**Hand-over after the visit to a frame and trailer fabricator**

They weld steel frames in narrow fixtures and can't find enough welders. They want a six-axis arc welding robot that arrives with wire supply, feeder and torch fitted. Four similar shops have asked for the same. Plan on 400 a year.

**What it must do**
- Payload 6 kg at the tool flange. Reach 1,440 mm from the column's axis to the wrist centre.
- Axis speeds, from the column outward: 240, 240, 260, 400, 400 and 700 degrees a second.
- Swing at least 150 degrees to each side, to serve two tables. Roll the torch at least 200 degrees each way, for pipe ends.
- Bring the wire tip back within 0.1 mm either way.
- Weld at 350 A in long runs.
- The torch cable must not hook on clamps. It does so every week on their present machine.

**What it must fit**
- Pedestals 420 mm square with four M16 anchors on a 300 mm square. Connections may overhang at the rear.
- Torch mounts with four M4 screws on a 66 mm circle.
- 15 kg reels to EN ISO 544 S300, 1.2 mm wire, M6 contact tips. Reel and feeder ride on the robot, as there is no floor space.
- A cabinet that gives three-phase 200 V, about 3 kW.
- Their 250 kg hoist, with wire and kit on board.

**Conditions**
- Spatter and grinding dust all day.
- Welding voltage must never reach the robot's frame.
- If power fails, it holds its pose. After a weekend switched off, it still knows its position.
- If the control fails at full speed, the three main axes must be stopped mechanically.
- Cables wear out first. One fitter should change the set within a shift without parting a joint.

**Money**
Factory cost should be at most 11,000 euros with the welding kit, without cabinet and welding source.

# The design

**Reach, and where the welding kit rides**

1. **Three links make the reach.** The shoulder axis J2 stands 155 mm ahead of the column and 450 mm up. The lower arm is 600 mm long. The forearm is 660 mm long and lies 205 mm off the elbow axis J3. Stretched, that is 155 + 600 + √(205² + 660²) = 1,446 mm.

2. **The torch cable runs through the hollow axes J4 and J6.** Laid over the forearm, it would need a free loop for 200 degrees of roll, and that loop is what hooks on clamps. On the axis, the 24 mm cable and two 8 mm motor leads fill a 45 mm circle at J4, so J4 gets a 50 mm bore. Only the torch cable goes on through J6, which has 45 mm. Between the two it lies open beside the forearm for about 0.4 m, near the axis and without a loop. A swivel at the feeder lets the cable turn with J4 and J6.

3. **The feeder sits behind the elbow, the reel on the turret.** A feeder at the base would push wire through a liner as long as the whole arm. From the elbow it is about 1.3 m. The feeder's middle is 145 mm behind J3, so it balances part of the forearm. The reel stays off the arm: at the elbow its 15.7 kg would take 15.7 × 9.81 × 0.6 = 92 N m from J2.

**Torque, axis by axis**

4. **J2 and J3 get two-stage cycloidal reducers.** Stretched out with payload, the arm asks an estimated 472 N m of J2 and 160 N m of J3. J2's 2 kW motor gives 6.4 × 121 × 0.8 = 620 N m, so its reducer limits it to 600. J3's 750 W motor gives 2.4 × 105 × 0.8 = 202 N m, and its reducer allows 167.

5. **J1 is hollow.** Two trunks, the welding cable and the gas hose need a 38 mm circle. J2's reducer has a 36 mm bore, and its input gear fills that. A hollow reducer with a 76.6 mm bore takes a guard tube with 40 mm liners. The motor stands beside it and drives a centre gear, 81 to 1 in all, for 6.4 × 81.35 × 0.8 = 416 N m, rated at 410. Peak torque is 1,200 N m. An estimated 90 kg m² then reaches 240 degrees a second in 90 × 4.19 / 1,200 = 0.31 s.

6. **The wrist motors stay out of the wrist.** A 60 mm square motor in line with J6 would block the cable, and beside it would widen the torch end. J4's motor sits in the elbow, those of J5 and J6 in the forearm. Belts drive hollow strain wave units at J4 and J5, 50 to 1 each. J6's shaft passes through J5's unit to a bevel pair and a 17 to 91 spur pair. With 6 kg centred 100 mm past the flange, J4 and J5 each see 6 × 9.81 × 0.2 = 11.8 N m from the load. They are rated 36 and 25 N m. J6 has 15.

7. **J6's play is set, not machined in.** The pinion runs in an eccentric sleeve, which is turned until 0.04 mm is left. A faced spacer leaves 0.05 mm in the bevel pair. Together that is about 0.06 mm each way at the wire tip.

**Links**

8. **Iron below, aluminium above.** Base and turret are ductile iron, since their weight loads no arm axis. The lower arm, elbow, forearm and wrist body are A356-T6. Each kilogram at the elbow costs J2 5.9 N m, so its spare 128 N m would be gone after 22 kg. The lower arm is a closed box with 8 mm walls, and the cables run inside it.

**When the control fails**

9. **Each main axis has a stop that yields once.**
   - J1: a pin under the turret meets a steel tooth at 172 degrees. The tooth bends: 1,220 N m × 0.65 rad = 790 J, the estimated energy.
   - J2: two crush buffers, 45 kN × 13 mm = 585 J each, against an estimated 550 J.
   - J3: a soft steel pin, 14 kN × 8.5 mm = 119 J, against about 120 J.
   
   That leaves almost nothing in hand, and after a control fault the motor may still push. Tooth, buffers and pin must be enlarged to take that push too, with a reserve, and the castings behind them checked for the harder blow. Springs that return would need twice the travel at the same peak force. Every axis motor has a spring-applied brake.

**Keeping 350 A and spatter in their place**

10. **Live parts stand on insulation.** The feeder sits on a phenolic plate and four insulating pillars, the torch on a phenolic disc. The reel has a nylon hub and the wire inlet is acetal. The welding cable is 70 mm² copper. The torch neck has π/4 × (13² − 9²) = 69 mm².

11. **Spatter is shut out.** A slit boot closes J4's bore round the cables, foam seals the forearm cover, and the lifting thread in the elbow is blind.

12. **The harness goes in finished.** Trunks are clamped in base and turret, so J1 twists them only in between. Eleven keyed plugs in the turret and eight in the elbow split the circuits. Conduit, clamps and most grommets open, so that no joint need be parted. A lithium cell in the base feeds the encoders while the cabinet is off.

**Making 400 a year**

- **Sand castings** for base, turret, lower arm, elbow housing and its rear cover, forearm and its cover, and wrist body. Dies for the six aluminium ones would weigh on the cost at this volume, and the lower arm's closed box needs a core anyway. Walls get 1 degree of draft and machined faces 3 mm of stock.
- **Laser-cut sheet** for covers, plates and brackets, with no tooling. Only the feeder door's louvres need a punch.
- **Turned and hobbed steel** for gears and shafts. The J1 pair and J6's pinion are case hardened. J6's thin wheel is cut last, in tempered 42CrMo4, so hardening can't distort it.
- **Milled acetal** for cable clamps and holders.
- **Vacuum-formed ABS** for the spool cover: one tool, two equal halves.
- **Bought:** motors, reducers, belts, bevel gears, bearings, seals, plugs, shock sensor and wire drive. J1 and J2 share one motor type, J4 to J6 another.

**Assembly**

1. Fit J1's reducer and centre gear into the turret from below, then bolt the turret to the base.
2. Fit guard tube and liners, J1's motor, then J2's reducer and motor.
3. Bolt on the lower arm with its buffers, stop pin and cable holders.
4. Build the elbow with J3 and J4 and bolt it on. Add the feeder.
5. Fit forearm, J5 unit and wrist. Tension the belts in their slots and set both J6 meshes.
6. Draw the torch cable through J4 and J6 and mount the torch. Lay in the harness, close its clamps, grease the gears, close the covers.
7. Mount the reel, and set each zero with a two-pin gauge.

**Service:** J1's motor comes out only after J2's, which lies over it. The arm is laid on its rear buffer for this, and J2 is zeroed again.

**Check against the brief**

- Payload 6 kg: to be tested. The estimate at full stretch is 160 of 167 N m at J3. That is only 4% in hand, so the sum must be redone with weighed parts, and J3's reducer enlarged if it comes out above 167.
- Reach: met, 1,446 mm.
- Speeds: to be tested. The gearing asks up to 4,840 rpm of the large motors and 5,780 rpm of the wrist motors.
- Swing and roll: met, 170 and 220 degrees each way.
- Wire tip within 0.1 mm: to be tested. J6 alone uses 0.06, and the play of J1 to J5 has still to be added up.
- 350 A in long runs: torch temperature to be tested. The welding cable isn't shown to carry it: its 355 A holds in free air, but it runs enclosed in J1's tube and the lower arm. Its derating must be worked out, and the cable enlarged if it falls short.
- Torch cable clear of clamps: to be tested. It needs no loop, but lies open beside the forearm for about 0.4 m and behind the elbow for about 0.1 m.
- Pedestal: met, the feet are 366 mm square on the 300 mm pattern.
- Torch mount, reel, wire and tip: met, with four M4 screws on a 66 mm circle, a hub for 300 mm reels, rolls for 1.2 mm wire and an M6 tip.
- 200 V: to be met by ordering all six axis motors as 200 V types. 3 kW: to be tested on the customer's cycle.
- Hoist: to be weighed. The mass budget is 182 kg, but a piece-by-piece estimate gives 204 kg, against 250.
- Spatter and dust: to be tested.
- Insulation: not met while the wire between reel and feeder is bare. To be tested in every pose once its hose is on.
- Pose held and position kept without power: provided by brakes and cell, to be tested.
- Mechanical stops: fitted on J1 to J3, but not met while a motor that still pushes brings more energy than they can take. To be tested once they are enlarged.
- Harness change in a shift: to be tested. J4's boot is held under the guard tube's flange, so the plugs must pass its slits.
- Cost: not costed, so the 11,000 euros are not shown. All parts and the assembly must be priced before release. Sand castings, untooled sheet and shared motors serve it.

**Trade-offs I accept**

- J3 has an estimated 7 N m to spare with the load at the flange, so at full stretch the 6 kg may be centred at most 7 / 58.9 = 0.12 m past the flange.
- The lower arm's elbow end is estimated at 35 MPa against a fatigue limit of about 50, for a run-up of J1 in 0.25 s, which is a little harder than the 0.31 s above. A 60 mm blend and 19 mm rims beside the pocket are there for this, and it needs a fatigue test. Rims of 13 mm would see 47 MPa, with only 6% in hand on a casting whose break would drop the forearm. The wider ones raise the section modulus from 13.6 to 18.3 cm³, and 47 × 13.6 / 18.3 = 35. They add about 0.1 kg.
- At J6's 40 N m peak the spur mesh alone would load the front pinion bearing with about 2.0 kN, more than the static rating of about 1.3 kN that is usual for its size. The controller therefore limits that peak to 24 N m, which brings 2.0 × 24 / 40 = 1.2 kN. The bevel mesh at the shaft's other end pushes the same way and takes an estimated two fifths off that, but the bearing maker's rating must still confirm it.
- Stops are renewed after a full-speed overrun. J4 to J6 have limits in the controller only.
- The live wire between reel and feeder is bare until its hose is fitted on site. It could shock someone or make the frame live, so the robot must leave the factory with an insulating hose on it, long enough for every pose of J2 and J3. From the eye above the reel to the feeder's inlet it is 0.44 m in the pose drawn, but up to 1.58 m in others. The 0.16 m of wire from the reel's cover up to the eye is bare too, and needs hose as well. Still to be worked out are a path for over 1.1 m of slack that hooks on nothing, and how the hose is held at both ends.

The stops and the bare wire are not accepted as they stand: both must still be changed, then tested, before release. The model doesn't have these changes yet: it still shows the stops at their present size, and the wire without its hose.

design.py (build123d, millimetres) builds the pieces and their assembly, and ends with product, the parts list, where each made piece names the folder of its shop programs. Part 1 of 7:

FILE: design.py
"""Six-axis hollow-wrist arc welding robot, 6 kg, 1,440 mm reach, with wire spool, feeder and torch.

Base and turret are drawn in the robot's frame. The lower arm has x along it from J2. Elbow and forearm have x along J4,
from the point nearest to J3. The wrist has x along J6 from the wrist centre. In all of them y is the robot's y.
"""
import math
from functools import cache
from typing import NamedTuple

from build123d import *


# ---------------------------------------------------------------- Kinds of size

class Arcs(list):
    """An outline wrapped counter-clockwise round circles (x, y, r); a negative r is a hollow. Other outlines are corners (x, y, r)."""


class Milled(NamedTuple):
    """A milled face: within the outline, what stands up to this height on the plane is taken off."""
    plane: Plane
    shape: list
    height: float


class Seat(NamedTuple):
    """A round seat with a lead-in, or a ring groove round a core. The plane's z points out of the metal."""
    plane: Plane
    d: float
    depth: float
    lead: float = 0
    core: float = 0


class Holes(NamedTuple):
    """Drilled holes, tapped to that depth if they have a pitch. The plane's z points out of the metal."""
    plane: Plane
    spots: list
    d: float
    depth: float
    pitch: float = 0
    flat: bool = False


class Screws(NamedTuple):
    """A set of screws. The plane is the tapped face, with z toward the heads; grip is all that lies under a head, with its washer (bore, diameter, thickness)."""
    body: str
    plane: Plane
    spots: list
    size: float
    length: float
    grip: float
    head: str = "ISO4762"
    washer: tuple = (0, 0, 0)


class Turned(NamedTuple):
    """A turned piece: outside and inside as (diameter, z) with z rising, and the chamfer of its edges."""
    outside: list
    inside: list = []
    edge: float = 0.5


class Connector(NamedTuple):
    """A latched plug with two rows of poles, and its places on a junction block. A notch keys it, so far from its middle."""
    poles: int
    pitch: float
    key: float
    spots: tuple


def facing(normal, across):
    """Gives a function that makes planes with this normal, through a point."""
    return lambda x=0, y=0, z=0: Plane((x, y, z), x_dir=across, z_dir=normal)


top, under = facing((0, 0, 1), (1, 0, 0)), facing((0, 0, -1), (1, 0, 0))
near, far = facing((0, -1, 0), (1, 0, 0)), facing((0, 1, 0), (1, 0, 0))
front, rear = facing((1, 0, 0), (0, 1, 0)), facing((-1, 0, 0), (0, -1, 0))


SIDE, PLAN, END = near(), top(), front()


def polar(r, angle, about=(0, 0)):
    return about[0] + r * math.cos(math.radians(angle)), about[1] + r * math.sin(math.radians(angle))


def circle(d, count, start=0):
    return [polar(d / 2, start + 360 * k / count) for k in range(count)]


def grid(xs, ys):
    return [(x, y) for x in xs for y in ys]


def box(x0, x1, y0, y1, r):
    return [(x0, y0, r), (x1, y0, r), (x1, y1, r), (x0, y1, r)]


def moved(plane, x=0, y=0, z=0, turn=0):
    return Plane(plane.location * Pos(x, y, z) * Rot(0, 0, turn))


def belt_span(small, large, teeth):
    """Distance between the axes of two pulleys under a belt with so many teeth."""
    step, span = (large - small) * BELT_PITCH / (2 * math.pi), teeth * BELT_PITCH / 2
    for _ in range(30):
        slant = math.asin(step / span)
        span = (BELT_PITCH * (teeth - (small + large) / 2) - 2 * slant * step) / (2 * math.cos(slant))
    return span


# ---------------------------------------------------------------- Axes and pose

SHOULDER_X, SHOULDER_Z = 155, 450  # J2 from the foot of J1
ARM_LENGTH, ELBOW_OFFSET, FOREARM_LENGTH, FLANGE_X = 600, 205, 660, 100
J2_BACK, J2_FORWARD = 90, 155  # range of J2, from upright
ARM_LEAN, FOREARM_RISE, TORCH_DIP = 18.3, 28.3, 41.4  # back from upright, above level, below level

ON_ARM = Pos(SHOULDER_X, 0, SHOULDER_Z) * Rot(0, -90 - ARM_LEAN, 0)
ON_ELBOW = Pos((ON_ARM * Pos(ARM_LENGTH, 0, 0)).position) * Rot(0, -FOREARM_RISE, 0) * Pos(0, 0, ELBOW_OFFSET)
ON_WRIST = ON_ELBOW * Pos(FOREARM_LENGTH, 0, 0) * Rot(0, FOREARM_RISE + TORCH_DIP, 0)

# ---------------------------------------------------------------- Shop and standard sizes

# Sheet covers and small outer pieces are tumbled, and the spool bracket is brushed. On the large castings, edges between a milled face and the cast skin are filed 0.2 to 0.5 before painting
STOCK = 3  # on the machined faces of castings; the four aluminium links come from the foundry in temper T6
DRAFT, BLEND = math.tan(math.radians(1)), 3  # of cast walls; radius of cored corners
CUTTER_R = 10  # inside corners of milled pockets
GRIP, LIGHT_GRIP = 0.02, 0.01  # by which a seat is smaller than the bearing or dowel that is pressed into it; for miniature and thin-section bearings
SLIP = 0.02  # play of a pilot in its H7 seat, taken off the shaft
DIAMOND_LAND, DIAMOND_FLANK = 0.12, 30  # a dowel beside a pilot is a diamond pin, whose two lands bear only round that pilot: their share of its diameter, angle of its flanks
PITCH = {3: 0.5, 4: 0.7, 5: 0.8, 6: 1, 8: 1.25, 10: 1.5, 12: 1.75, 14: 2, 16: 2}  # ISO 261, coarse
DRILL_POINT = 140
CLEARANCE = {3: 3.4, 4: 4.5, 5: 5.5, 6: 6.6, 8: 9, 10: 11, 14: 15.5}  # ISO 273, medium
COUNTERBORE = {3: 6, 4: 8, 5: 10, 6: 11}
CAP_HEAD = {3: (5.5, 2.5), 4: (7, 3), 5: (8.5, 4), 6: (10, 5), 8: (13, 6), 10: (16, 8), 12: (18, 10), 14: (21, 12), 16: (24, 14)}  # ISO 4762: head, key
BUTTON_HEAD = {3: (5.7, 1.65, 2), 4: (7.6, 2.2, 2.5), 5: (9.5, 2.75, 3), 6: (10.5, 3.3, 4), 8: (14, 4.4, 5)}  # ISO 7380: head, height, key
BUTTON = "ISO7380"
PLUGS = {8: (1, 8, 12, 4), 10: (1, 8, 14, 5), 16: (1.5, 12, 21, 8)}  # DIN 908: pitch, length, collar, key
PLUG_COLLAR = 3
BONDED_SEAL = {6: (6.7, 11, 1), 8: (8.7, 14, 1)}  # under screws whose holes reach the grease
LOAD_WASHER, WASHER_ROOM = {10: (10.5, 20, 3), 14: (14.5, 28, 4)}, 3  # hardened, with a sealing lip: 195 MPa on the T6 casting at 35 kN (M10) and 70 kN (M14)
GAUGE_HOLE = (4, 5)  # diameter, depth: one on each side of a joint; at the axis's zero the two pins of a setting gauge enter both
WASHER_4, WASHER_5, WASHER_6, LARGE_WASHER = (4.3, 10, 2), (5.3, 10, 1), (6.4, 12, 1.6), (5.3, 15, 1.2)  # hardened shaft end washer, M4; ISO 7089, M5 and M6; ISO 7093, M5
BEARING_688, BEARING_6900 = (8, 16, 5), (10, 22, 6)  # bore, outside, width
BELT_PITCH, BELT_WIDTH, BELT_LAND, BELT_BACK = 5, 9, 0.57, 1.1  # HTD 5M; land and back from the pitch line
BELT_TOOTH = [(1.9, 0), (1.49, 0.43), (1.3, 1.3), (0.55, 2)]  # half a tooth of R1.49 with roots of R0.43: along the belt, depth
HTD_GROOVE, PULLEY_FACE = (1.6, 2.2, 6, 0.5), 11  # HTD 5M groove: bottom radius, depth, flare of each flank, tip radius


# ---------------------------------------------------------------- Bought drives

class Servo(NamedTuple):
    """An AC servo motor. Lengths run back from the flange face; shaft, pilot and shoulder stand before it."""
    square: float
    flange: float
    stator: float
    brake: float
    length: float
    encoder_d: float
    pilot: tuple  # diameter, height
    bolts: tuple  # circle, size
    shaft: tuple  # diameter, length, shoulder height
    key: tuple  # width, height above the shaft; a flat if that is negative
    sockets: tuple  # on the stator and on the encoder: where it stands, and its plug


class Plug(NamedTuple):
    """An angled, keyed motor plug that is screwed on its socket."""
    thread: tuple  # diameter, length; the pitch is 1
    lift: float  # above the motor
    d: float
    height: float
    outlet: tuple  # diameter, length, height


POWER_PLUG, ENCODER_PLUG, HYBRID_PLUG = Plug((23, 10), 4, 28, 34, (19, 30, 23)), Plug((20, 10), 4, 26, 34, (19, 30, 23)), Plug((15, 4), 0.5, 19, 17, (13, 20, 10))
SERVO_130 = Servo(130, 12, 95, 130, 165, 90, (110, 5), (145, 8), (22, 48, 9), (8, 3), ((80, POWER_PLUG), (147, ENCODER_PLUG)))
SERVO_80 = Servo(80, 9, 75, 108, 138, 70, (70, 3), (90, 6), (19, 35, 5), (6, 2.5), ((60, POWER_PLUG), (123, ENCODER_PLUG)))
SERVO_60 = Servo(60, 8, 50, 78, 96, 44, (50, 3), (70, 4), (11, 28, 4), (0, -1), (None, (88, HYBRID_PLUG)))


class Cycloidal(NamedTuple):
    """A two-stage cycloidal reducer. Depths run back from the carrier's output face."""
    carrier_d: float
    pilot_d: float
    flange_d: float
    case: tuple  # from, to
    flange: tuple  # from, to
    hub: tuple  # diameter and depth of the carrier's far end
    bore: float
    case_holes: tuple  # circle, count, size
    cranks: tuple = ()  # radius and diameter of the two crank windows, through which it is greased


RV_50C = Cycloidal(156, 186, 222, (8, 66), (29, 51), (120, 68), 76.6, (208, 8, 10))
RV_60 = Cycloidal(136, 160, 183, (7, 63), (21, 45), (104, 69.5), 36, (172, 18, 6), (40, 30))
RV_20E = Cycloidal(105, 124, 145, (7, 58), (17, 37), (74, 65), 31, (135, 16, 6), (33, 22))
RV_SPIGOT, O_RING, O_GROOVE = 4, 3, (4, 2.4)  # carrier in its link; cord; groove width and depth
PILOT_CORD, PILOT_RING_Z, THIN_CORD, SQUEEZE = 2, 7, 1.5, 0.2  # O-rings on the pilots, and their place behind the flange; those of the J1 tube and the torch neck
J1_RATIO, J2_RATIO, J3_RATIO, WAVE_RATIO = 32.54, 121, 105, 50


class StrainWave(NamedTuple):
    """A hollow strain wave unit with its own crossed roller bearing. Heights are from the flange's seat."""
    flange_d: float
    flange: float
    body_d: float
    depth: float
    case_top: float
    output: tuple  # diameter, height
    shaft: tuple  # bore, diameter, top
    input: tuple  # diameter, depth
    case_holes: tuple  # circle, count, size


WAVE_32 = StrainWave(134, 10, 112, 30, 21, (102, 27), (56, 62, 26), (68, 38), (124, 12, 4))  # the large-bore build
WAVE_20 = StrainWave(95, 8, 74, 25.5, 16, (62, 19), (21, 26, 20), (34, 31.5), (84, 12, 3))
J6_BEARING = (55, 120, 15, 85, 65, 105)  # bolted crossed roller bearing: bore, outside, width, rollers, inner and outer bolt circles

# ---------------------------------------------------------------- Base

BASE_TOP, BASE_PARTING, BASE_RELIEF = 141, 30, 6
DRUM = [(324, BASE_RELIEF - STOCK), (336, BASE_PARTING), (326, BASE_PARTING + 4), (316, BASE_TOP + STOCK)]
FOOT = [(135, 62, 5), (183, 118, 14), (183, 183, 30), (118, 183, 14), (62, 135, 5)]
FOOT_TOP = [(0, -10), (520, -10), (520, 31), (420, 31), (320, 49), (0, 49)]
ANCHORS, ANCHOR_D, ANCHOR_SEAT, ANCHOR_Z = grid((-150, 150), (-150, 150)), 18, 36, 28  # M16 on a 300 square
DOWELS, DOWEL_D = [(166, 122), (-122, 166), (-166, -122), (122, -166)], 8
PANEL_X, TAIL_TOP = -272, 132
TAIL = box(PANEL_X - 6, -100, -110, 110, 12)
TAIL_BEVEL = (-236, -204, 22, 11)  # along both upper edges: where it starts and where it is full; width, depth
TAIL_ROOM, TAIL_FLOOR, TAIL_WALL = box(PANEL_X + 10, -125, -101, 101, 8), 15, 9
PANEL_Z, PANEL_WINDOW = 70, box(-86, 86, -46, 46, 10)
LID_Z, CELL_BOX, CELL_WINDOW = 163, box(-271, -196, -64, 64, 8), box(-260, -207, -52, 52, 6)
LID_PLUG = (-243, 0)
STOP_X, STOP_Z, STOP_PAD = -178, 135, box(-199, -140, -58, 58, 4)
STOP_FLOOR, STOP_BOSS_Z = 93, 78  # of the pocket that takes the stop block's thrust, and of the boss under it
WELL_WALL = (314, 68)  # diameter, underside: shuts the open well off from the sockets and the battery board
J1_DRAIN, DRAIN_RIB_D, DRAIN_Y = far(0, 163, 81), 26, 36  # the way runs in a rib of the deck, from under the reducer to the far side, midway between two carrier screws
SIDE_PAD, SIDE_PAD_Y, SIDE_PAD_Z, SIDE_SCALLOP = box(-58, 58, -30, 30, 5), 166, 93, (200, 263.5)  # scallop: diameter, centre
FORK_HOLES = [(-41, 0), (41, 0)]  # M12 for the transport brackets
STOP_PIN_THREAD = 19  # as deep as the lug allows
J1_DECK, J1_FACE, J1_SEAT = 72, 92, 143  # deck's underside, carrier face, case flange
BASE_CEILING, TUBE_D, TUBE_BORE = 76, 48, 43  # round the deck; the guard tube of J1
BASE_WELL = [(0, J1_FACE + RV_SPIGOT + STOCK), (172, J1_FACE + RV_SPIGOT + STOCK), (184, 88), (286, 88), (294, 93), (297, BASE_TOP + 10), (0, BASE_TOP + 10)]
BASE_ROOM = [(0, -5), (298, -5), (298, 68), (288, BASE_CEILING), (184, BASE_CEILING), (168, J1_DECK - STOCK), (TUBE_D - 7, J1_DECK - STOCK), (TUBE_D - 7, 104), (0, 104)]
BASE_SEATS = {"carrier": Seat(top(z=J1_FACE + RV_SPIGOT), RV_50C.carrier_d, RV_SPIGOT, 0.8), "tube": Seat(top(z=J1_FACE), TUBE_D, J1_FACE - J1_DECK + 1), "tube lead-in": Seat(under(z=J1_DECK), TUBE_D + 0.5, 1.5, 0.5),
              "deck top": Seat(top(z=J1_FACE + 14), 186, 14 - RV_SPIGOT), "deck underside": Seat(under(z=J1_DECK - 5), 184, 5), "bottom plate": Seat(under(), 326, BASE_RELIEF)}
BOTTOM_PLATE = (324, 2)
PANEL, PANEL_SHEET, COVER_SHEET = box(-102, 102, -58, 58, 6), 4, 3
POWER_SOCKET, SIGNAL_SOCKET = (-58, 0), (-12, 0)  # on the panel
WELD_SOCKET, GAS_INLET, EARTH_STUD = (40, 4), (68, -22), (30, -28)
BASE_EARTH = polar(84, 180)  # under the deck
HARNESS_SOCKET, SIGNAL_INSERT = (34, 72, 30, 44, 96, 86), (28, 56, 30, 38, 80, 70)  # two sizes, so that the plugs can't be swapped: body width, height, depth; flange width, height; screw spacing
ROUND_SOCKET = (26, 40, 50, 38)  # body diameter, depth, flange diameter, bolt circle
SOCKET_FLANGE, GAS_THREAD = 4, 12
# An overrun of J1 at full speed brings 790 J, the geared drive train included. The stop block's tooth (1,120 to 1,320 N m on a lever of 33) then bends 37 degrees at 34 to 40 kN,
# and the block is renewed. The M14 pin bears 66 kN on the free edge of its head. The tooth stands 4 below the turret's pinion boss.
STOP_BLOCK, STOP_CORNER, STOP_ROOT, STOP_PLAY = (26, 90, 20, 22, 62), 8, 3, 0.1  # length, width, wing height, tooth width, height; radii; in its pocket
BUFFER_X, BUFFER = 174, (20.6, 26, 13.5)  # cap on the head of the stop pin, which meets the stop block at 172 degrees: bore, diameter, height
BOARD, BOARD_THICK, BOARD_X, BOARD_GAP = box(-23, 23, -48, 48, 3), 1.6, -233.5, 10  # the cell faces away from the lid
BOARD_HOLES, BOARD_PLUG, CELL_HOLDER_HOLES = grid((-18, 18), (-43, 43)), (12, 33), [(-2, 23.25), (-14, -23.25)]
TRUNKS, CABLE_PINCH = [(18, 7), (10, -11)], 0.5  # power and signal trunk: diameter, place in their clamps; by which clamps and holders are smaller than what they hold
TRUNK_CLAMP, SADDLE_HEIGHT, CLAMP_CAP, CLAMP_SPOTS = (14, 66), 46, 14, [(0, -25), (0, 25)]  # one in the base and one in the turret, so that J1 twists the trunks only between them
BASE_CLAMP = moved(under(-115, 18, BASE_CEILING), turn=180)

# ---------------------------------------------------------------- Turret

DISC_UNDER, DISC_TOP, GEAR_CEILING, TURRET_DECK, TURRET_TOP = 160, 190, 188, 211, 316
DISC = [(0, J1_SEAT - STOCK), (320, J1_SEAT - STOCK), (320, DISC_UNDER), (330, DISC_UNDER), (330, DISC_TOP - 4), (324, DISC_TOP - 1), (200, DISC_TOP + 5), (0, DISC_TOP + 5)]
DISC_POCKET = [(238, J1_SEAT - 10), (304, J1_SEAT - 10), (304, 174), (294, 181), (248, 183), (238, 176)]
GEAR_ROOM = [(0, J1_SEAT - 10), (RV_50C.pilot_d - 2 * STOCK, J1_SEAT - 10), (RV_50C.pilot_d - 2 * STOCK, GEAR_CEILING - STOCK), (TUBE_D - 5, GEAR_CEILING - STOCK), (TUBE_D - 5, TURRET_DECK + 5), (0, TURRET_DECK + 5)]
GEAR_DOME_D, LUG_WIDTH = 206, 22
LUGS = [box(150, 187, DISC_UNDER - 2, 188, 3), box(-180, -150, DISC_UNDER, 186, 3)]
TURRET_WALL = 7
BOX_SIDE, BOX_FAR, TOP_EDGE_X = -140, 100, 22  # widths
TURRET_BOX, TURRET_ROOM = box(-232, 30, 181, TURRET_TOP + 6, 6), box(-222, 21, 191, TURRET_TOP - 8, 8)
WING_SIDE, WING_ROOT = -235, -85
WING = [(-103, 182, 4), (68, 182, 8), (132, 233, 14), (132, 270, 10), (119, 302, 4), (72, 323, 8), (-103, 320, 4)]  # behind the side cover its nose is cut back, for the overrun of J2
WING_ROOM = [(-95, 191, 6), (65, 191, 8), (124, 238, 10), (124, 268, 8), (115, 289, 5), (70, 308, 8), (-95, 308, 6)]
WING_BOSS_D = 11  # round the side cover's screws; slim, so that the walls feed them as they freeze
WING_FLARE = 43  # how far its rear wall runs back at the root
EAR_SIDE, EAR_D = -92, 208
EAR = [(-29, 186, 5), (155, 186, 5), (227, 400, 5), (150, 470, 5), (71, 420, 5)]
EAR_THROAT = box(5, 45, 260, 298, 3)  # from the cable box into the ear
BUTTRESS, BUTTRESS_AT = [(0, 184), (68, 184), (58, 252), (0, 252)], (110, -78)
EAR_LUG, EAR_PLUG = [(50, 300, 3), (83, 300, 3), (83, 353, 3), (46, 353, 3)], (154, 330)
TOP_WINDOW = box(-214, -2, -122, 46, 14)
SOCKET_PLATE_X, SOCKET_PLATE_Z = -182, 236
SOCKET_PLATE, SOCKET_OPENING, SOCKET_WINDOW = box(-48, 50, -53, 84, 2), box(-20, 20, -12, 12, 2), box(-26, 26, -31, 31, 8)
SIDE_COVER = [(-104, 182, 2), (68, 182, 4), (130, 233, 8), (130, 295, 6), (71, 320, 6), (-104, 320, 2)]
SIDE_PLUG, TURRET_SHEET = (-45, 282), 4
RATING_PLATE, RATING_SHEET = box(-18, 72, 213, 275, 2), 0.8
TOP_COVER = [(-230, BOX_SIDE, 2), (-131, BOX_SIDE, 2), (-104, WING_SIDE, 2), (TOP_EDGE_X - 1, WING_SIDE, 2), (TOP_EDGE_X - 1, 55, 2), (-230, 55, 2)]  # ends short of the spool bracket, so that it comes off alone
CONDUIT_D, CONDUIT_Y, CONDUIT_SLANT = 26, -209, 24  # a corrugated conduit in two parts, which closes round the finished cables
J2_BOW, J3_BOW = 18, 29  # conduit and guard bow outward from their grommets, so that they are still slack where the joint draws them straightest
ARM_CABLES = [(11, -4.6, 0), (9, 5.6, 0)]  # power and signal, 46% of the conduit's bore of 21: diameter, place
WELD_CABLE_D, GAS_HOSE_D = 17, 6  # H01N2-D, 70 mm2 of copper, 355 A without a pause
WELD_LEADS, WELD_OFFSET = [(WELD_CABLE_D, -3, 0), (GAS_HOSE_D, 8.5, 0)], 32  # these two run behind the conduit in an open spiral guard of its size: diameter, place; from conduit to guard
CONDUIT_FACE = Plane(Pos(99, CONDUIT_Y, 306.5) * Rot(0, CONDUIT_SLANT, 0))
CONDUIT_PLATE, WELD_FACE = [(-31, -26, 3), (31, -26, 3), (31, 30, 3), (20, 57, 3), (-31, 57, 3)], moved(CONDUIT_FACE, y=WELD_OFFSET)
JUNCTION_ON, JUNCTION, JUNCTION_HEIGHT = top(-185, -38, TURRET_ROOM[0][1]), box(-28, 67, -62, 62, 3), 20
HEAVY_PITCH, POWER_PITCH, SIGNAL_PITCH = 7.5, 4.2, 3  # poles of 40 A and of 13 A at 250 V, and of 5 A at 50 V
PLUG_SHELL, PLUG_DEPTH, PLUG_HEIGHT = 1.5, 8, 12  # round the poles; in the socket; above it
JUNCTION_PLUGS = {  # where there are two, the first ends a tail of the power trunk, and the second goes on pole for pole
    "J1 power plug": Connector(6, HEAVY_PITCH, -6, ((51, 15.5), (51, 46.5))), "J2 power plug": Connector(6, HEAVY_PITCH, 6, ((51, -15.5), (51, -46.5))),
    "Arm power plug": Connector(22, POWER_PITCH, -18, ((0, 31), (0, -11))), "Signal trunk plug": Connector(32, SIGNAL_PITCH, 18, ((0, 10),)),
    "Arm signal plug": Connector(20, SIGNAL_PITCH, 9, ((0, -32),)), "Service plug": Connector(10, SIGNAL_PITCH, 0, ((0, -53),)),
    "J1 signal plug": Connector(8, SIGNAL_PITCH, -3, ((-15, 52),)), "J2 signal plug": Connector(8, SIGNAL_PITCH, 3, ((15, 52),))}
TURRET_CLAMP = top(-80, 0, TURRET_DECK)
TURRET_EARTH = (-156, -114)  # on the floor of the box
FRAME_FACE, FRAME_WINDOW, ENTRY_FRAME, FRAME_THICK = far(-36, BOX_FAR + 2, 256), box(-32, 32, -20, 20, 6), box(-46, 46, -30, 30, 5), 17  # the plugs pass the window, and a split frame closes it
MOTOR_LEADS = [(7, -24, 0), (10, -8, 0), (7, 8, 0), (10, 24, 0)]  # signal and power of J1, then of J2: diameter, place in the frame

J1_MODULE, J1_WHEEL_TEETH, J1_PINION_TEETH, J1_BACKLASH = 2, 90, 36, 0.08
J1_MOTOR_ANGLE, J1_MOTOR_Z, J1_GEAR_Z = 40, 216, 166
J1_MOTOR = top(*polar(J1_MODULE * (J1_WHEEL_TEETH + J1_PINION_TEETH) / 2, J1_MOTOR_ANGLE), J1_MOTOR_Z)
MOTOR_PAD, MOTOR_PAD_FAR, PINION_ROOM_D, PINION_BOSS_Z = box(18, 165, 184, J1_MOTOR_Z + 6, 5), 150, 82, 159
MOTOR_POCKET = box(-65.5, 90, -65.5, 90, CUTTER_R)
J1_INPUT = Turned([(76, 0), (76, 62)], [(50, 0), (50, 62)])
CENTRE_GEAR = Turned([(184, 0), (184, 18), (87, 18), (85, 19), (85, 22), (80 + LIGHT_GRIP, 22), (80 + LIGHT_GRIP, 31)], [(76, 0), (76, 4), (50, 4), (50, 31)])
BEARING_6816 = (80, 100, 10)  # k5 on the gear, which takes 0.008 of its C3 clearance of 0.025 or more; the outer ring slides in H7
J1_PINION = Turned([(76, 0), (76, 20), (43, 20), (40, 21.5), (40, 41)], [(22, 0), (22, 41)])
MOTOR_RING_SEAT = (115.4, 1.6)  # O-ring round the pilot of the J1 motor: diameter, depth
TUBE_FLANGE, TUBE_TOP = 4, TURRET_DECK + 4 - J1_DECK
J1_TUBE = Turned([(76, -TUBE_FLANGE), (76, 0), (TUBE_D - SLIP, 0), (TUBE_D - SLIP, TUBE_TOP)], [(TUBE_BORE, -TUBE_FLANGE), (TUBE_BORE, TUBE_TOP)])
LINER_BORE, LINER_LENGTH, BELL_D, BELL_R, LINER_GRIP = 40, 73, 54, 6, 0.1  # an acetal liner with a bell mouth is pressed into each end of the tube
J1_LINER = Turned([(TUBE_BORE - 0.6, -LINER_LENGTH), (TUBE_BORE + LINER_GRIP, 2 - LINER_LENGTH), (TUBE_BORE + LINER_GRIP, 0), (BELL_D, 0), (BELL_D, BELL_R)], [(LINER_BORE, -LINER_LENGTH), (LINER_BORE, BELL_R)], 0.3)
BELL_ROOM = (60, 88)  # diameter and height of the room over the upper mouth, from which its liner goes in
TUBE_RING, TUBE_RING_Z = 45, 12  # O-ring between the tube and the deck
J1_SEAL, J2_SEAL, J3_SEAL = (TUBE_D, 62, 8), (35, 52, 7), (30, 47, 7)  # DIN 3760: shaft, bore, width
J1_SEAL_Z = GEAR_CEILING + BEARING_6816[2] + J1_SEAL[2] + 1.5
END_WASHER = (8.4, 28, 4)  # hardened shaft end washer, M8

J2_FACE, MOTOR_Y = -100, -3  # carrier face and motor flange
J2_OUTPUT, J2_MOTOR = near(SHOULDER_X, J2_FACE, SHOULDER_Z), far(SHOULDER_X, MOTOR_Y, SHOULDER_Z)
J2_SEAT = J2_OUTPUT.offset(-RV_60.flange[1])
J2_RECESS_D = RV_60.flange_d + 11  # round the reducer's flange; a full wall parts it from the cable box
J2_WELL = [(0, -19), (104, -19), (106, -32), (154, -32), (156, -58), (188, -58), (191, EAR_SIDE - 1), (0, EAR_SIDE - 1)]  # diameter, y
J2_DRAIN, J3_DRAIN, J1_FILLER = (-73, 0), (-50, 0), (-36, -62)
TURRET_SEATS = {
    "J1 pilot": Seat(under(z=J1_SEAT), RV_50C.pilot_d, GEAR_CEILING - J1_SEAT, 1), "centre bearing": Seat(under(z=GEAR_CEILING), BEARING_6816[1], BEARING_6816[2], 0.8),
    "inner ring room": Seat(under(z=GEAR_CEILING + BEARING_6816[2]), 92, 1), "J1 seal": Seat(under(z=J1_SEAL_Z - J1_SEAL[2] - 0.5), J1_SEAL[1], J1_SEAL[2] + 0.5, 0.8), "J1 tube": Seat(under(z=GEAR_CEILING), TUBE_D + 2, TURRET_DECK - GEAR_CEILING + 1), "buffer": Seat(under(BUFFER_X, 0, J1_SEAT), BUFFER[1] + 3, DISC_UNDER - J1_SEAT),
    "J1 motor ring": Seat(J1_MOTOR, *MOTOR_RING_SEAT), "J1 motor": Seat(J1_MOTOR.offset(-MOTOR_RING_SEAT[1]), SERVO_130.pilot[0], 4.4, 0.4), "pinion screw": Seat(J1_MOTOR.offset(J1_GEAR_Z - J1_MOTOR_Z), 32, 14), "J1 filler": Seat(top(*J1_FILLER, TURRET_DECK + 1), 16, 2),
    "J2 flange": Seat(J2_SEAT.offset(40), J2_RECESS_D, 40), "J2 pilot": Seat(J2_SEAT, RV_60.pilot_d, 26, 1), "J2 hub": Seat(J2_SEAT, 110, 36),
    "ear plug": Seat(near(EAR_PLUG[0], EAR_SIDE - 1, EAR_PLUG[1]), 24, 2),
    "J2 motor face": Seat(J2_MOTOR.offset(4), 180, 4), "J2 motor": Seat(J2_MOTOR, SERVO_130.pilot[0], 5.5, 0.8),
    "J2 seal": Seat(J2_MOTOR.offset(-5.5), J2_SEAL[1], J2_SEAL[2] + 0.5, 0.8), "J2 input": Seat(J2_MOTOR.offset(-5.5), J2_SEAL[0] + 3, 16)}

# ---------------------------------------------------------------- Lower arm

SHOULDER_R, ELBOW_R, WAIST_R = 105, 85, 1450
WAIST_X = ((WAIST_R + SHOULDER_R) ** 2 - (WAIST_R + ELBOW_R) ** 2 + ARM_LENGTH ** 2) / (2 * ARM_LENGTH)
WAIST_Z = math.sqrt((WAIST_R + SHOULDER_R) ** 2 - WAIST_X ** 2)
ARM = Arcs([(0, 0, SHOULDER_R), (WAIST_X, -WAIST_Z, -WAIST_R), (ARM_LENGTH, 0, ELBOW_R), (WAIST_X, WAIST_Z, -WAIST_R)])
ARM_BACK, ARM_PARTING, ARM_CREASE, ARM_FRONT, ARM_WALL, ARM_BEVEL = -102, -112, -156, -202, 8, 30  # widths
ELBOW_BLEND = 60  # from the box of the arm into the rims at the elbow, which every swing of J1 bends to and fro
ARM_PLAN = [(-130, -90, 0), (-130, -142, 0), (-5, -142, 120), (87, -157, 20), (104, ARM_FRONT - 1, 0), (104, ARM_FRONT - 10, 0),
            (496, ARM_FRONT - 10, 0), (496, ARM_FRONT - 1, 0), (508, -150, ELBOW_BLEND), (603, -132, 100), (720, -132, 0), (720, -90, 0)]  # the rims of both pockets stay under the sweep of the cables
J3_FACE = -88
J3_OUTPUT = near(ARM_LENGTH, J3_FACE)
SHOULDER_POCKET, SHOULDER_FLOOR = Arcs([(0, 0, 93), (100, -26, 14), (100, 26, 14)]), -132
ELBOW_POCKET, ELBOW_FLOOR = Arcs([(ARM_LENGTH, 0, 66), (515, 36, 20), (515, -36, 20)]), -122  # leaves rims 19 wide, against the swings of J1
SHOULDER_DISH, ELBOW_DISH = (154, 136, 6), (106, 100, 2)  # outer and inner diameter, depth
TUNNEL = (108, 501)
TIE_PADS, TIE_PAD, TIE_PAD_Y = [(89, SHOULDER_FLOOR), (522, ELBOW_FLOOR)], box(-13, 13, -30, 30, 4), -135
TIE_HOLES, HOLDER_XS, HOLDER_HOLES = [(0, -19), (0, 19)], (136, 465), [(0, -11), (0, 11)]
HOLDER, HOLDER_TILT, HELD_CONDUIT_Y, HELD_WELD_Y, HOLDER_BOLT_Y = (14, 18, 73), 18, -172, -144, -126  # length, width and height of each of its two halves
J2_BOLTS = [polar(r, side + a) for side in (90, 270) for r, a in ((51, -35), (44, 0), (51, 35))]
J3_BOLTS = [polar(r, side + a) for side in (90, 270) for r, a in ((37, -35), (33, 0), (37, 35))]
J2_FILLER, J3_FILLER = (-40, 0), (37, 0)
J2_DOWEL, J3_DOWEL = (polar(52, 30), 12, 30), (polar(39, 32), 8, 22)  # clock the carriers: place, diameter, length
# An overrun of J2 at full speed brings 550 J, the drive train included. One of two crush buffers on the arm's back then meets a flank of the turret's ear, folds 12 at 45 kN,
# and is renewed
CRUSH_BUFFER, J2_STOP_Y = (26, 34, 10, 12), -82  # diameter, length, stud and its length
CRUSH_HEAD, CRUSH_VENT = 5, 2  # the buffer stands out past the ear's edge, and its solid head spreads the blow over the whole tube
STOP_LUG_PLAN, STOP_LUG_TOP, STOP_WALL = box(-48, STOCK, -16, 16, 5), -68, (268, -118)  # the back wall is thicker under the lugs: as far as this x, to this y


def stop_seat(foot, head, z, angle):
    """The face on the arm whose buffer comes to a flank of the ear at this height, with the arm so far forward of upright."""
    run = Vector(head[0] - foot[0], 0, head[1] - foot[1]).normalized()
    out, touch = Vector(run.Z, 0, -run.X), Vector(foot[0], J2_STOP_Y, foot[1]) + run * (z - foot[1]) / run.Z
    return Plane((Pos(SHOULDER_X, 0, SHOULDER_Z) * Rot(0, angle - 90, 0)).inverse() * Plane(touch + out * CRUSH_BUFFER[1], x_dir=(0, 1, 0), z_dir=-out).location)


J2_STOPS = [stop_seat(EAR[1], EAR[2], 264, J2_FORWARD), stop_seat(EAR[4], EAR[0], 382, -J2_BACK)]
STOP_LUGS = [Plane((seat.origin.X, 0, seat.origin.Z), x_dir=seat.z_dir, z_dir=(0, 1, 0)) for seat in J2_STOPS]
# An overrun of J3 brings 120 J. A soft pin meets one of two lugs of the elbow square on, its neck (190 N m on a lever of 14) gives 8.5 at 14 kN, and it is renewed; the elbow runs on 7.5 degrees.
# Its collar is drawn on the arm with 30 kN and doesn't lift
J3_STOP, J3_PIN_THREAD, J3_PIN_FLATS, J3_SLEEVE = (535, -61), (16, 25), 24, (13.6, 22, 19)  # place; thread and its length; across flats; polyurethane sleeve
J3_PIN = Turned([(J3_PIN_THREAD[0], -J3_PIN_THREAD[1]), (J3_PIN_THREAD[0], -4), (13.2, -4), (13.2, 0), (29, 0), (29, 4), (17, 4), (14, 6), (14, 28)], edge=0.8)
ARM_BOSSES = [(0, J2_FACE + RV_SPIGOT, 192), (ARM_LENGTH, J3_FACE + RV_SPIGOT, 146)]  # x, face, diameter
J3_LOBE = Arcs([(J3_STOP[0], -J3_STOP[1], 15), (560, 36, 24)])
ARM_SEATS = {"J2 carrier": Seat(far(0, J2_FACE + RV_SPIGOT), RV_60.carrier_d, RV_SPIGOT, 0.8), "J3 carrier": Seat(far(ARM_LENGTH, J3_FACE + RV_SPIGOT), RV_20E.carrier_d, RV_SPIGOT, 0.8),
             "J2 filler": Seat(near(J2_FILLER[0], SHOULDER_FLOOR), 13, 9), "J3 filler": Seat(near(ARM_LENGTH + J3_FILLER[0], ELBOW_FLOOR), 13, 5)}

# ---------------------------------------------------------------- Elbow

HEAD_R, HEAD_REAR, HEAD_FRONT, HEAD_WALL = 76, 100, 273, 7
J3_ON_ELBOW, J3_MOTOR = near(0, J3_FACE, -ELBOW_OFFSET), far(0, MOTOR_Y, -ELBOW_OFFSET)
J3_SEAT = J3_ON_ELBOW.offset(-RV_20E.flange[1])
J3_WELL = [(0, -19), (74, -19), (76, -31), (118, -31), (120, -56), (0, -56)]  # diameter, y
SHELF_Z, SHELF_END, STAY_X, NECK_NEAR, NECK_FAR, NECK_WEB = -128, 66, -92, -54, 30, -44
NECK = [(-88, SHELF_Z + STOCK, 6), (-88, -258, 18), (-48, -290, 50), (40, -292, 60), (104, -262, 70), (251, -87, 30), (274, -77, 5), (274, -40, 5), (110, -40, 5), (110, -94, 25), (74, SHELF_Z + STOCK, 20)]
NECK_RIM = [(-74, -139, 8), (-74, -252, 14), (-42, -277, 40), (38, -279, 50), (96, -251, 60), (236, -84, 5), (124, -84, 5), (124, -100, 20), (79, -139, 25)]
NECK_POCKET = [(84, -150, 8), (97, -240, 8), (215, -108, 6), (190, -108, 10), (155, -146, 8), (118, -118, 10)]
NECK_EDGE, NECK_EDGE_Y = [(78, -273, 4), (105, -260, 50), (251, -88, 10), (236, -78, 5), (92, -244, 20), (58, -254, 4)], -64
STOP_LUG = [(50, -145, 3), (88, -150, 3), (88, -129, 3), (63, -129, 3)]
NECK_LUG = [(86, -172, 3), (86, -231, 3), (103, -241, 3), (120, -218, 3), (113, -174, 3)]
REAR_LUG = [(-114, -184, 3), (-80, -187, 3), (-74, -165, 3), (-58, -137, 3), (-91, -137, 6), (-105, -155, 20)]
STAY_PAD = box(STAY_X - 5, -80, -260, -230, 3)
EYE, EYE_D = (135, -160), 20
CROWN_X, CROWN_D, CROWN_Z = 142, 44, 82
LIFTING_THREAD, LIFTING_BOSS = (10, 19), (22, 29)  # for an eyebolt DIN 580, and the boss under the crown that keeps it blind against spatter: diameter and depth of each
SIDE_BOX_Y = -222  # brings the cables in above the rim of the arm
ELBOW_COVER = [(105, 71, 22), (102, -88, 16), (154, -135, 10), (190, -98, 6), (228, -94, 25), (253, -55, 40), (253, 22, 60), (232, 71, 30)]
SIDE_BOX = [*ELBOW_COVER[:2], (*ELBOW_COVER[2][:2], 26), *ELBOW_COVER[3:]]  # behind the cover its lowest corner is rounded off, for the overrun of J3
ELBOW_COVER_THICK, ELBOW_COVER_EDGE, ELBOW_RIM = 6, 3, 14
CONDUIT_ENTRY = moved(Plane((123, SIDE_BOX_Y + 22, -107), x_dir=(0, 1, 0), z_dir=(-1, 0, -1.1)), turn=90)
WELD_ENTRY, ENTRY_ON = moved(CONDUIT_ENTRY, y=-WELD_OFFSET), moved(CONDUIT_ENTRY, turn=180)
ELBOW_BLOCK_ON, ELBOW_BLOCK, ELBOW_BLOCK_HEIGHT = near(229, SIDE_BOX_Y + 66, -9), box(-23, -6, -53, 53, 2), 62  # splits the arm's two cables into leads, under the side cover
ELBOW_PLUGS = {  # on the block's rear face; the first two end the arm's cables
    "Elbow power plug": Connector(22, POWER_PITCH, -18, ((0, -44),)), "Elbow signal plug": Connector(20, SIGNAL_PITCH, 9, ((13, -22),)), "Feeder plug": Connector(6, SIGNAL_PITCH, 0, ((-22, -22),)),
    "J3 power plug": Connector(6, POWER_PITCH, 4, ((-21.5, 0),)), "J3 signal plug": Connector(8, SIGNAL_PITCH, -3, ((-21.5, 22),)), "J4 lead plug": Connector(14, POWER_PITCH, -10, ((13, 0),)),
    "J5 lead plug": Connector(14, POWER_PITCH, 0, ((13, 22),)), "J6 lead plug": Connector(14, POWER_PITCH, 10, ((0, 44),))}
ELBOW_BLOCK_FACE, ELBOW_BLOCK_FOOT = Plane((ELBOW_BLOCK[0][0], 0, ELBOW_BLOCK_HEIGHT / 2), x_dir=(0, 0, 1), z_dir=(-1, 0, 0)), box(-12, 6, -34, 34, 2)
BLOCK_SHELF, BLOCK_SHELF_THICK = box(-12, 27, -35, 35, 4), 7
LEAD_HOLE = Plane((176, -24, -92), x_dir=(1, 0, 0), z_dir=(0, 0, -1))
J4_SEAT = front(252)
J4_OUTPUT = J4_SEAT.offset(WAVE_32.output[1])
J4_TEETH, J5_TEETH, J6_TEETH = (30, 52, 76), (18, 30, 114), (14, 50, 164)  # motor pulley, large pulley, belt
J4_MOTOR = moved(rear(186), x=belt_span(*J4_TEETH))
MOTOR_SHEET, POST_D, POST_SPAN, BELT_REACH = 4, 15, 40, 22  # belt's middle from the motor flange
EGG = Arcs([(0, 0, HEAD_R), (-86, 0, 56)])
REAR_COVER_X, REAR_COVER_WALL, FEEDER_CABLE_Y = 74, 6, 45
REAR_RIB = (-136, 14)  # along the side of the rear cover: y, diameter
COLLAR, COLLAR_BORE = box(-24, 24, -38, 38, 14), 34.5  # guides the torch cable's kink guard
REAR_SPOTS = [polar(HEAD_R - 7, a) for a in (90, 150, 210, 270)] + [polar(49, a, (86, 0)) for a in (-50, 50)]
ELBOW_SEATS = {
    "J3 flange": Seat(J3_SEAT.offset(32), RV_20E.flange_d + 13, 32), "J3 pilot": Seat(J3_SEAT, RV_20E.pilot_d, 23, 1), "J3 hub": Seat(J3_SEAT, 80, 32),
    "J3 motor face": Seat(J3_MOTOR.offset(4), 118, 4), "J3 motor": Seat(J3_MOTOR, SERVO_80.pilot[0], 3.5, 0.8),
    "J3 seal": Seat(J3_MOTOR.offset(-3.5), J3_SEAL[1], J3_SEAL[2] + 0.5, 0.8), "J3 input": Seat(J3_MOTOR.offset(-3.5), J3_SEAL[0] + 3, 18),
    "J4 flange": Seat(front(HEAD_FRONT), WAVE_32.flange_d + 2, HEAD_FRONT - J4_SEAT.origin.X, 1), "J4 pilot": Seat(J4_SEAT, WAVE_32.body_d, WAVE_32.depth + 3, 1)}
J4_PLATE = [(-32, -32, 5), (-14, -32, 3), (-14, -49, 5), (14, -49, 5), (14, -32, 3), (32, -32, 5), (32, 32, 5), (14, 32, 3), (14, 49, 5), (-14, 49, 5), (-14, 32, 3), (-32, 32, 5)]
TENSION = 3  # travel in the slots of the motor plates
J4_TUBE = Turned([(54, -86), (54, 0), (66 - 0.1, 0), (66 - 0.1, 3)], [(50, -86), (50, 3)])

# ---------------------------------------------------------------- Forearm

FOREARM = Arcs([(287, -7, 10), (312, -5, 12), (378, -45, -57), (575, -110, -78), (FOREARM_LENGTH, 0, 60), (630, 141, -80), (385, -47, 151), (301, 80, 24)])
FOREARM_JOINT, FOREARM_COVER_Y, FOREARM_WALL, FOREARM_COVER_WALL = -141, -177, 6, 5  # widths
FOREARM_PLAN = [(250, -160, 0), (740, -160, 0), (740, -94, 0), (549, -94, 30), (484, -20, 30), (250, -20, 0)]
FOREARM_ROOM_PLAN = [(250, -170, 0), (740, -170, 0), (740, -101, 0), (546, -101, 36), (480, -26, 22), (385, -26, 20), (345, -34, 20), (250, -34, 0)]
HUB_REAR, HUB_FLOOR, CUP_D = 275, 294, 134
CUP_SIDE = [(260, -90, 0), (271, -90, 0), (327, -15, 0), (362, 16, 0), (420, 16, 0), (420, 90, 0), (260, 90, 0)]
CUP_PLAN = [(260, -90, 0), (410, -90, 0), (410, -24, 0), (340, 20, 120), (290, 90, 0), (260, 90, 0)]
LEAD_WINDOW = Seat(far(321, -10, 22), 26, 30)
J4_BOOT = Turned([(58, -0.5), (58, 2), (J4_TUBE.inside[0][0], 2), (J4_TUBE.inside[0][0], 10)], edge=0.3)  # shuts the bore of J4 against spatter and dust; the guard tube's flange squeezes its rim by a fifth
TORCH_CABLE_D, BOOT_LEADS = 24, [(8, *polar(18.5, 75)), (8, *polar(18.5, 35))]  # the leads of J6 and J5 pass it beside the torch cable
WINDOW_BUSH, WRIST_LEADS = Turned([(26.4, -18), (26.4, -10), (30, -10), (30, -8)], edge=0.3), [(8, -5.5, 0), (8, 5.5, 0)]
GASKET_SHEET, GASKET_GAP, RIM_RELIEF = 1.5, 1, (-2, 8)  # foam under the cover's rim, squeezed by a third when the posts meet; insets of the cut that makes its room
J5_FACE = -90
J5_SEAT = far(FOREARM_LENGTH, J5_FACE - WAVE_20.output[1])
J5_BOSS_D, J5_BOSS_Y = 112, -122
J5_SLANT, J6_SLANT, J5_MOTOR_Y = 11.5, 9.5, -125
J5_MOTOR = moved(far(FOREARM_LENGTH, J5_MOTOR_Y), *polar(belt_span(*J5_TEETH), 180 + J5_SLANT), turn=J5_SLANT)
J6_MOTOR = moved(far(FOREARM_LENGTH, FOREARM_JOINT), *polar(belt_span(*J6_TEETH), 180 + J6_SLANT), turn=J6_SLANT)
WRIST_PLATE, PLATE_SLOTS = box(-44, 44, -30, 30, 6), grid((-37, 37), (-19, 19))
BRIDGE, BRIDGE_DEPTH = (32.5, 46), 15  # from the motor's middle
COVER_POSTS, COVER_POST_D = [(386.5, -47), (552, -20), (598, -10)], (13, 18)
FOREARM_SEATS = {
    "J4 output": Seat(rear(HUB_REAR), WAVE_32.output[0], J4_OUTPUT.origin.X - HUB_REAR, 0.8), "J4 tube": Seat(rear(J4_OUTPUT.origin.X), 66, 3, 0.5), "J4 boot": Seat(rear(J4_OUTPUT.origin.X + 3), J4_BOOT.outside[0][0] + 0.5, J4_BOOT.outside[1][1]),
    "J5 flange": Seat(J5_SEAT.offset(16), WAVE_20.flange_d + 2, 16), "J5 pilot": Seat(J5_SEAT, WAVE_20.body_d, 15, 0.8)}
J4_PULLEY = Turned([(75, -3), (75, 0), (81.62, 0), (81.62, 13)], [(68, -3), (68, 0), (56, 0), (56, 13)])
J5_PULLEY = Turned([(41, -3), (41, 0), (46.61, 0), (46.61, 13)], [(34, -3), (34, 0), (BEARING_688[1] - LIGHT_GRIP, 0), (BEARING_688[1] - LIGHT_GRIP, 13)])  # the cross shaft's outer bearing is pressed into it
J6_PULLEY = Turned([(10.5, 0), (10.5, 11), (78.44, 11), (78.44, 23)], [(8.03, 0), (8.03, 19), (14, 19), (14, 23)], 0.3)

# ---------------------------------------------------------------- Wrist

RING_REAR, RING_FRONT, CAP_THICK = 48, 85, 7
RING = Arcs([(0, 0, 64), (-67, 35, 7), (-67, -35, 7)])
WRIST_PARTING = RING_REAR + 4

WRIST_SIDE = Arcs([(0, 0, 48), (WRIST_PARTING, -44, 10), (WRIST_PARTING, 44, 10)])
WRIST_INNER, WRIST_PILOT, WRIST_FLOOR, WRIST_INNER_END = -30, 2.5, -79.5, 44
WRIST_PLAN = [(-60, -94.3, 0), (WRIST_PARTING, -96.3, 0), (64, -70, 0), (64, -30, 0), (WRIST_PARTING, -26, 0), (-60, -28, 0)]
# The thin J6 wheel is hobbed last, in 42CrMo4 that is bought tempered to 30 HRC, so it runs as true as it is cut; its flanks bear 720 of 790 MPa at the rated torque.
# The small, solid pinion is case hardened, and its bearing seat is then ground true to its teeth.
# It runs in an eccentric sleeve, which is turned until 0.04 of play is left (3 arcmin) and then locked. A wave spring holds the pinion's shaft on the sleeve's shoulder,
# the way that the bevel wheel pushes it, and the mesh spacer is faced to leave 0.05 in the bevel pair (1.6 arcmin at the flange). Together that is 0.065 each way at the wire's tip.
J6_MODULE, J6_WHEEL_TEETH, J6_PINION_TEETH, J6_BACKLASH = 1, 91, 17, 0.02
ECCENTRIC, SLEEVE_D, SLEEVE_SHOULDER_X, SLEEVE_SCREW_X = 0.3, 30, 31, 41
J5_DOWEL = ((0, 23), 4, 14)  # place, diameter, length
WRIST_FILLER, WRIST_DRAIN, WRIST_WAY = rear(-46, -55), far(62, 62), (-39, -15)  # into the bevel room, out of the wheel's room, and between them
BEVEL_TEETH, BEVEL_FACE = (20, 40), 6  # module 1
PINION_Y = -J6_MODULE * (J6_WHEEL_TEETH + J6_PINION_TEETH) / 2
J6_SEAT_X, GEAR_FLOOR_X, PINION_BEARING_XS = RING_FRONT - J6_BEARING[2], 55, (33, 45)
J6_SEAL, TAIL_SEAL, CIRCLIP = (78, 90, 5), (54, 62, 5), (22, 23, 1, 1.1)  # DIN 472: bore, groove, thickness, groove width
WAVE_SPRING, SPRING_ROOM = (17, 21.6, 0.3, 2.8), 1.6  # bore, outside, strip, free height; 60 N in its room
CIRCLIP_X, PINION_SHOULDER_X = PINION_BEARING_XS[0] - SPRING_ROOM - CIRCLIP[2], PINION_BEARING_XS[1] + BEARING_6900[2]
INNER_BEARING_Y, OUTER_BEARING_Y = J5_FACE + 1.5, J5_SEAT.origin.Y - WAVE_20.input[1] - 0.5
WRIST_SEATS = {
    "J5 output": Seat(near(0, J5_FACE - WRIST_PILOT), WAVE_20.output[0], WRIST_PILOT, 0.5), "J5 shaft end": Seat(near(0, J5_FACE), 30, 1.5, core=20),
    "cross bearing": Seat(far(0, WRIST_FLOOR), BEARING_688[1] - LIGHT_GRIP, WRIST_FLOOR - INNER_BEARING_Y, 0.3), "cross shaft": Seat(near(0, J5_FACE), 14, 14),
    "bevel room": Seat(far(0, WRIST_INNER), 60, WRIST_INNER - WRIST_FLOOR, 0.5),
    "J6 bearing": Seat(front(RING_FRONT), J6_BEARING[1], J6_BEARING[2], 0.5), "J6 gear room": Seat(front(J6_SEAT_X), 95, J6_SEAT_X - GEAR_FLOOR_X),
    "tail seal": Seat(front(GEAR_FLOOR_X), TAIL_SEAL[1], TAIL_SEAL[2], 0.5), "tail": Seat(front(GEAR_FLOOR_X), TAIL_SEAL[0] + 2, 10),
    "pinion room": Seat(front(RING_FRONT, PINION_Y, ECCENTRIC), SLEEVE_D + 2, RING_FRONT - GEAR_FLOOR_X),
    "pinion sleeve": Seat(front(GEAR_FLOOR_X, PINION_Y, ECCENTRIC), SLEEVE_D, GEAR_FLOOR_X - SLEEVE_SHOULDER_X, 0.4), "pinion shaft": Seat(front(GEAR_FLOOR_X, PINION_Y, ECCENTRIC), SLEEVE_D - 3, 31),
    "filler": Seat(WRIST_FILLER.offset(3), 14, 3), "drain": Seat(WRIST_DRAIN.offset(3), 14, 3)}
PINION_SLEEVE = Turned([(SLEEVE_D - 3.5, 24), (SLEEVE_D - 3.5, SLEEVE_SHOULDER_X), (SLEEVE_D - SLIP, SLEEVE_SHOULDER_X), (SLEEVE_D - SLIP, GEAR_FLOOR_X)], [(18, 24), (18, GEAR_FLOOR_X)], 0.3)
SLEEVE_MOUTH = under(0, -ECCENTRIC, PINION_SLEEVE.outside[0][1])
SLEEVE_SEATS = {"pinion passage": Seat(SLEEVE_MOUTH, 19.5, GEAR_FLOOR_X - SLEEVE_MOUTH.origin.Z + 0.5), "bearings": Seat(SLEEVE_MOUTH, BEARING_6900[1], PINION_SHOULDER_X - SLEEVE_MOUTH.origin.Z, 0.5),
                "circlip groove": Seat(under(0, -ECCENTRIC, CIRCLIP_X), CIRCLIP[1], CIRCLIP[3])}
TOMMY_HOLE = Holes(front(SLEEVE_D / 2 - 1.5, 0, 26.8), [(0, 0)], 3, 5)  # by which it is turned from the bevel room
WRIST_COVER = (78, 2)
BEVEL_PINION_HUB = [(16, 25), (10.5, 25), (10.5, PINION_Y - INNER_BEARING_Y - BEARING_688[2])]  # diameter, from the apex
BEVEL_WHEEL_HUB, BEVEL_SCREW_X = [(22, 13), (22, 22)], 17.5
CROSS_ENDS = (-69.5, OUTER_BEARING_Y - BEARING_688[2] - 18.5)
# The belt's pull runs round both rings of the cross shaft's outer bearing, so all four rings are tight. That takes 0.013 of a clearance of 0.02 to 0.028 (class MC6).
# The 0.06 of end play that each bearing keeps takes the 0.01 by which the wrist outgrows the shaft when it is warm.
SEAT_M5 = 0.009  # middle of tolerance m5, from 6 to 10
CROSS_SEAT, PINION_SEAT = BEARING_688[0] + SEAT_M5, BEARING_6900[0] + SEAT_M5  # ground for the bearings; the D bores of the hubs slide on them
CROSS_SHAFT = Turned([(CROSS_SEAT, CROSS_ENDS[1]), (CROSS_SEAT, OUTER_BEARING_Y), (10.5, OUTER_BEARING_Y), (10.5, INNER_BEARING_Y), (CROSS_SEAT, INNER_BEARING_Y), (CROSS_SEAT, CROSS_ENDS[0])], edge=0.3)
SHAFT_FLAT = 0.8
PINION_SHAFT = Turned([(PINION_SEAT, 10), (PINION_SEAT, PINION_SHOULDER_X), (13, PINION_SHOULDER_X), (13, 56.5), (19, 56.5), (19, 67.5)], edge=0.3)
MESH_SPACER = Turned([(13.5, 0), (13.5, PINION_BEARING_XS[0] - BEVEL_WHEEL_HUB[-1][1])], [(10.1, 0), (10.1, PINION_BEARING_XS[0] - BEVEL_WHEEL_HUB[-1][1])], 0.2)
BEARING_GAP = PINION_BEARING_XS[1] - PINION_BEARING_XS[0] - BEARING_6900[2]
INNER_SPACER = Turned([(13.5, 0), (13.5, BEARING_GAP)], [(10.1, 0), (10.1, BEARING_GAP)], 0.2)
J6_WHEEL = Turned([(54, RING_REAR), (54, 57), (93, 57), (93, 67), (78, 67), (76, 68), (76, J6_SEAT_X), (55 - SLIP, J6_SEAT_X), (55 - SLIP, J6_SEAT_X + 4)], [(49, RING_REAR), (49, J6_SEAT_X + 4)])
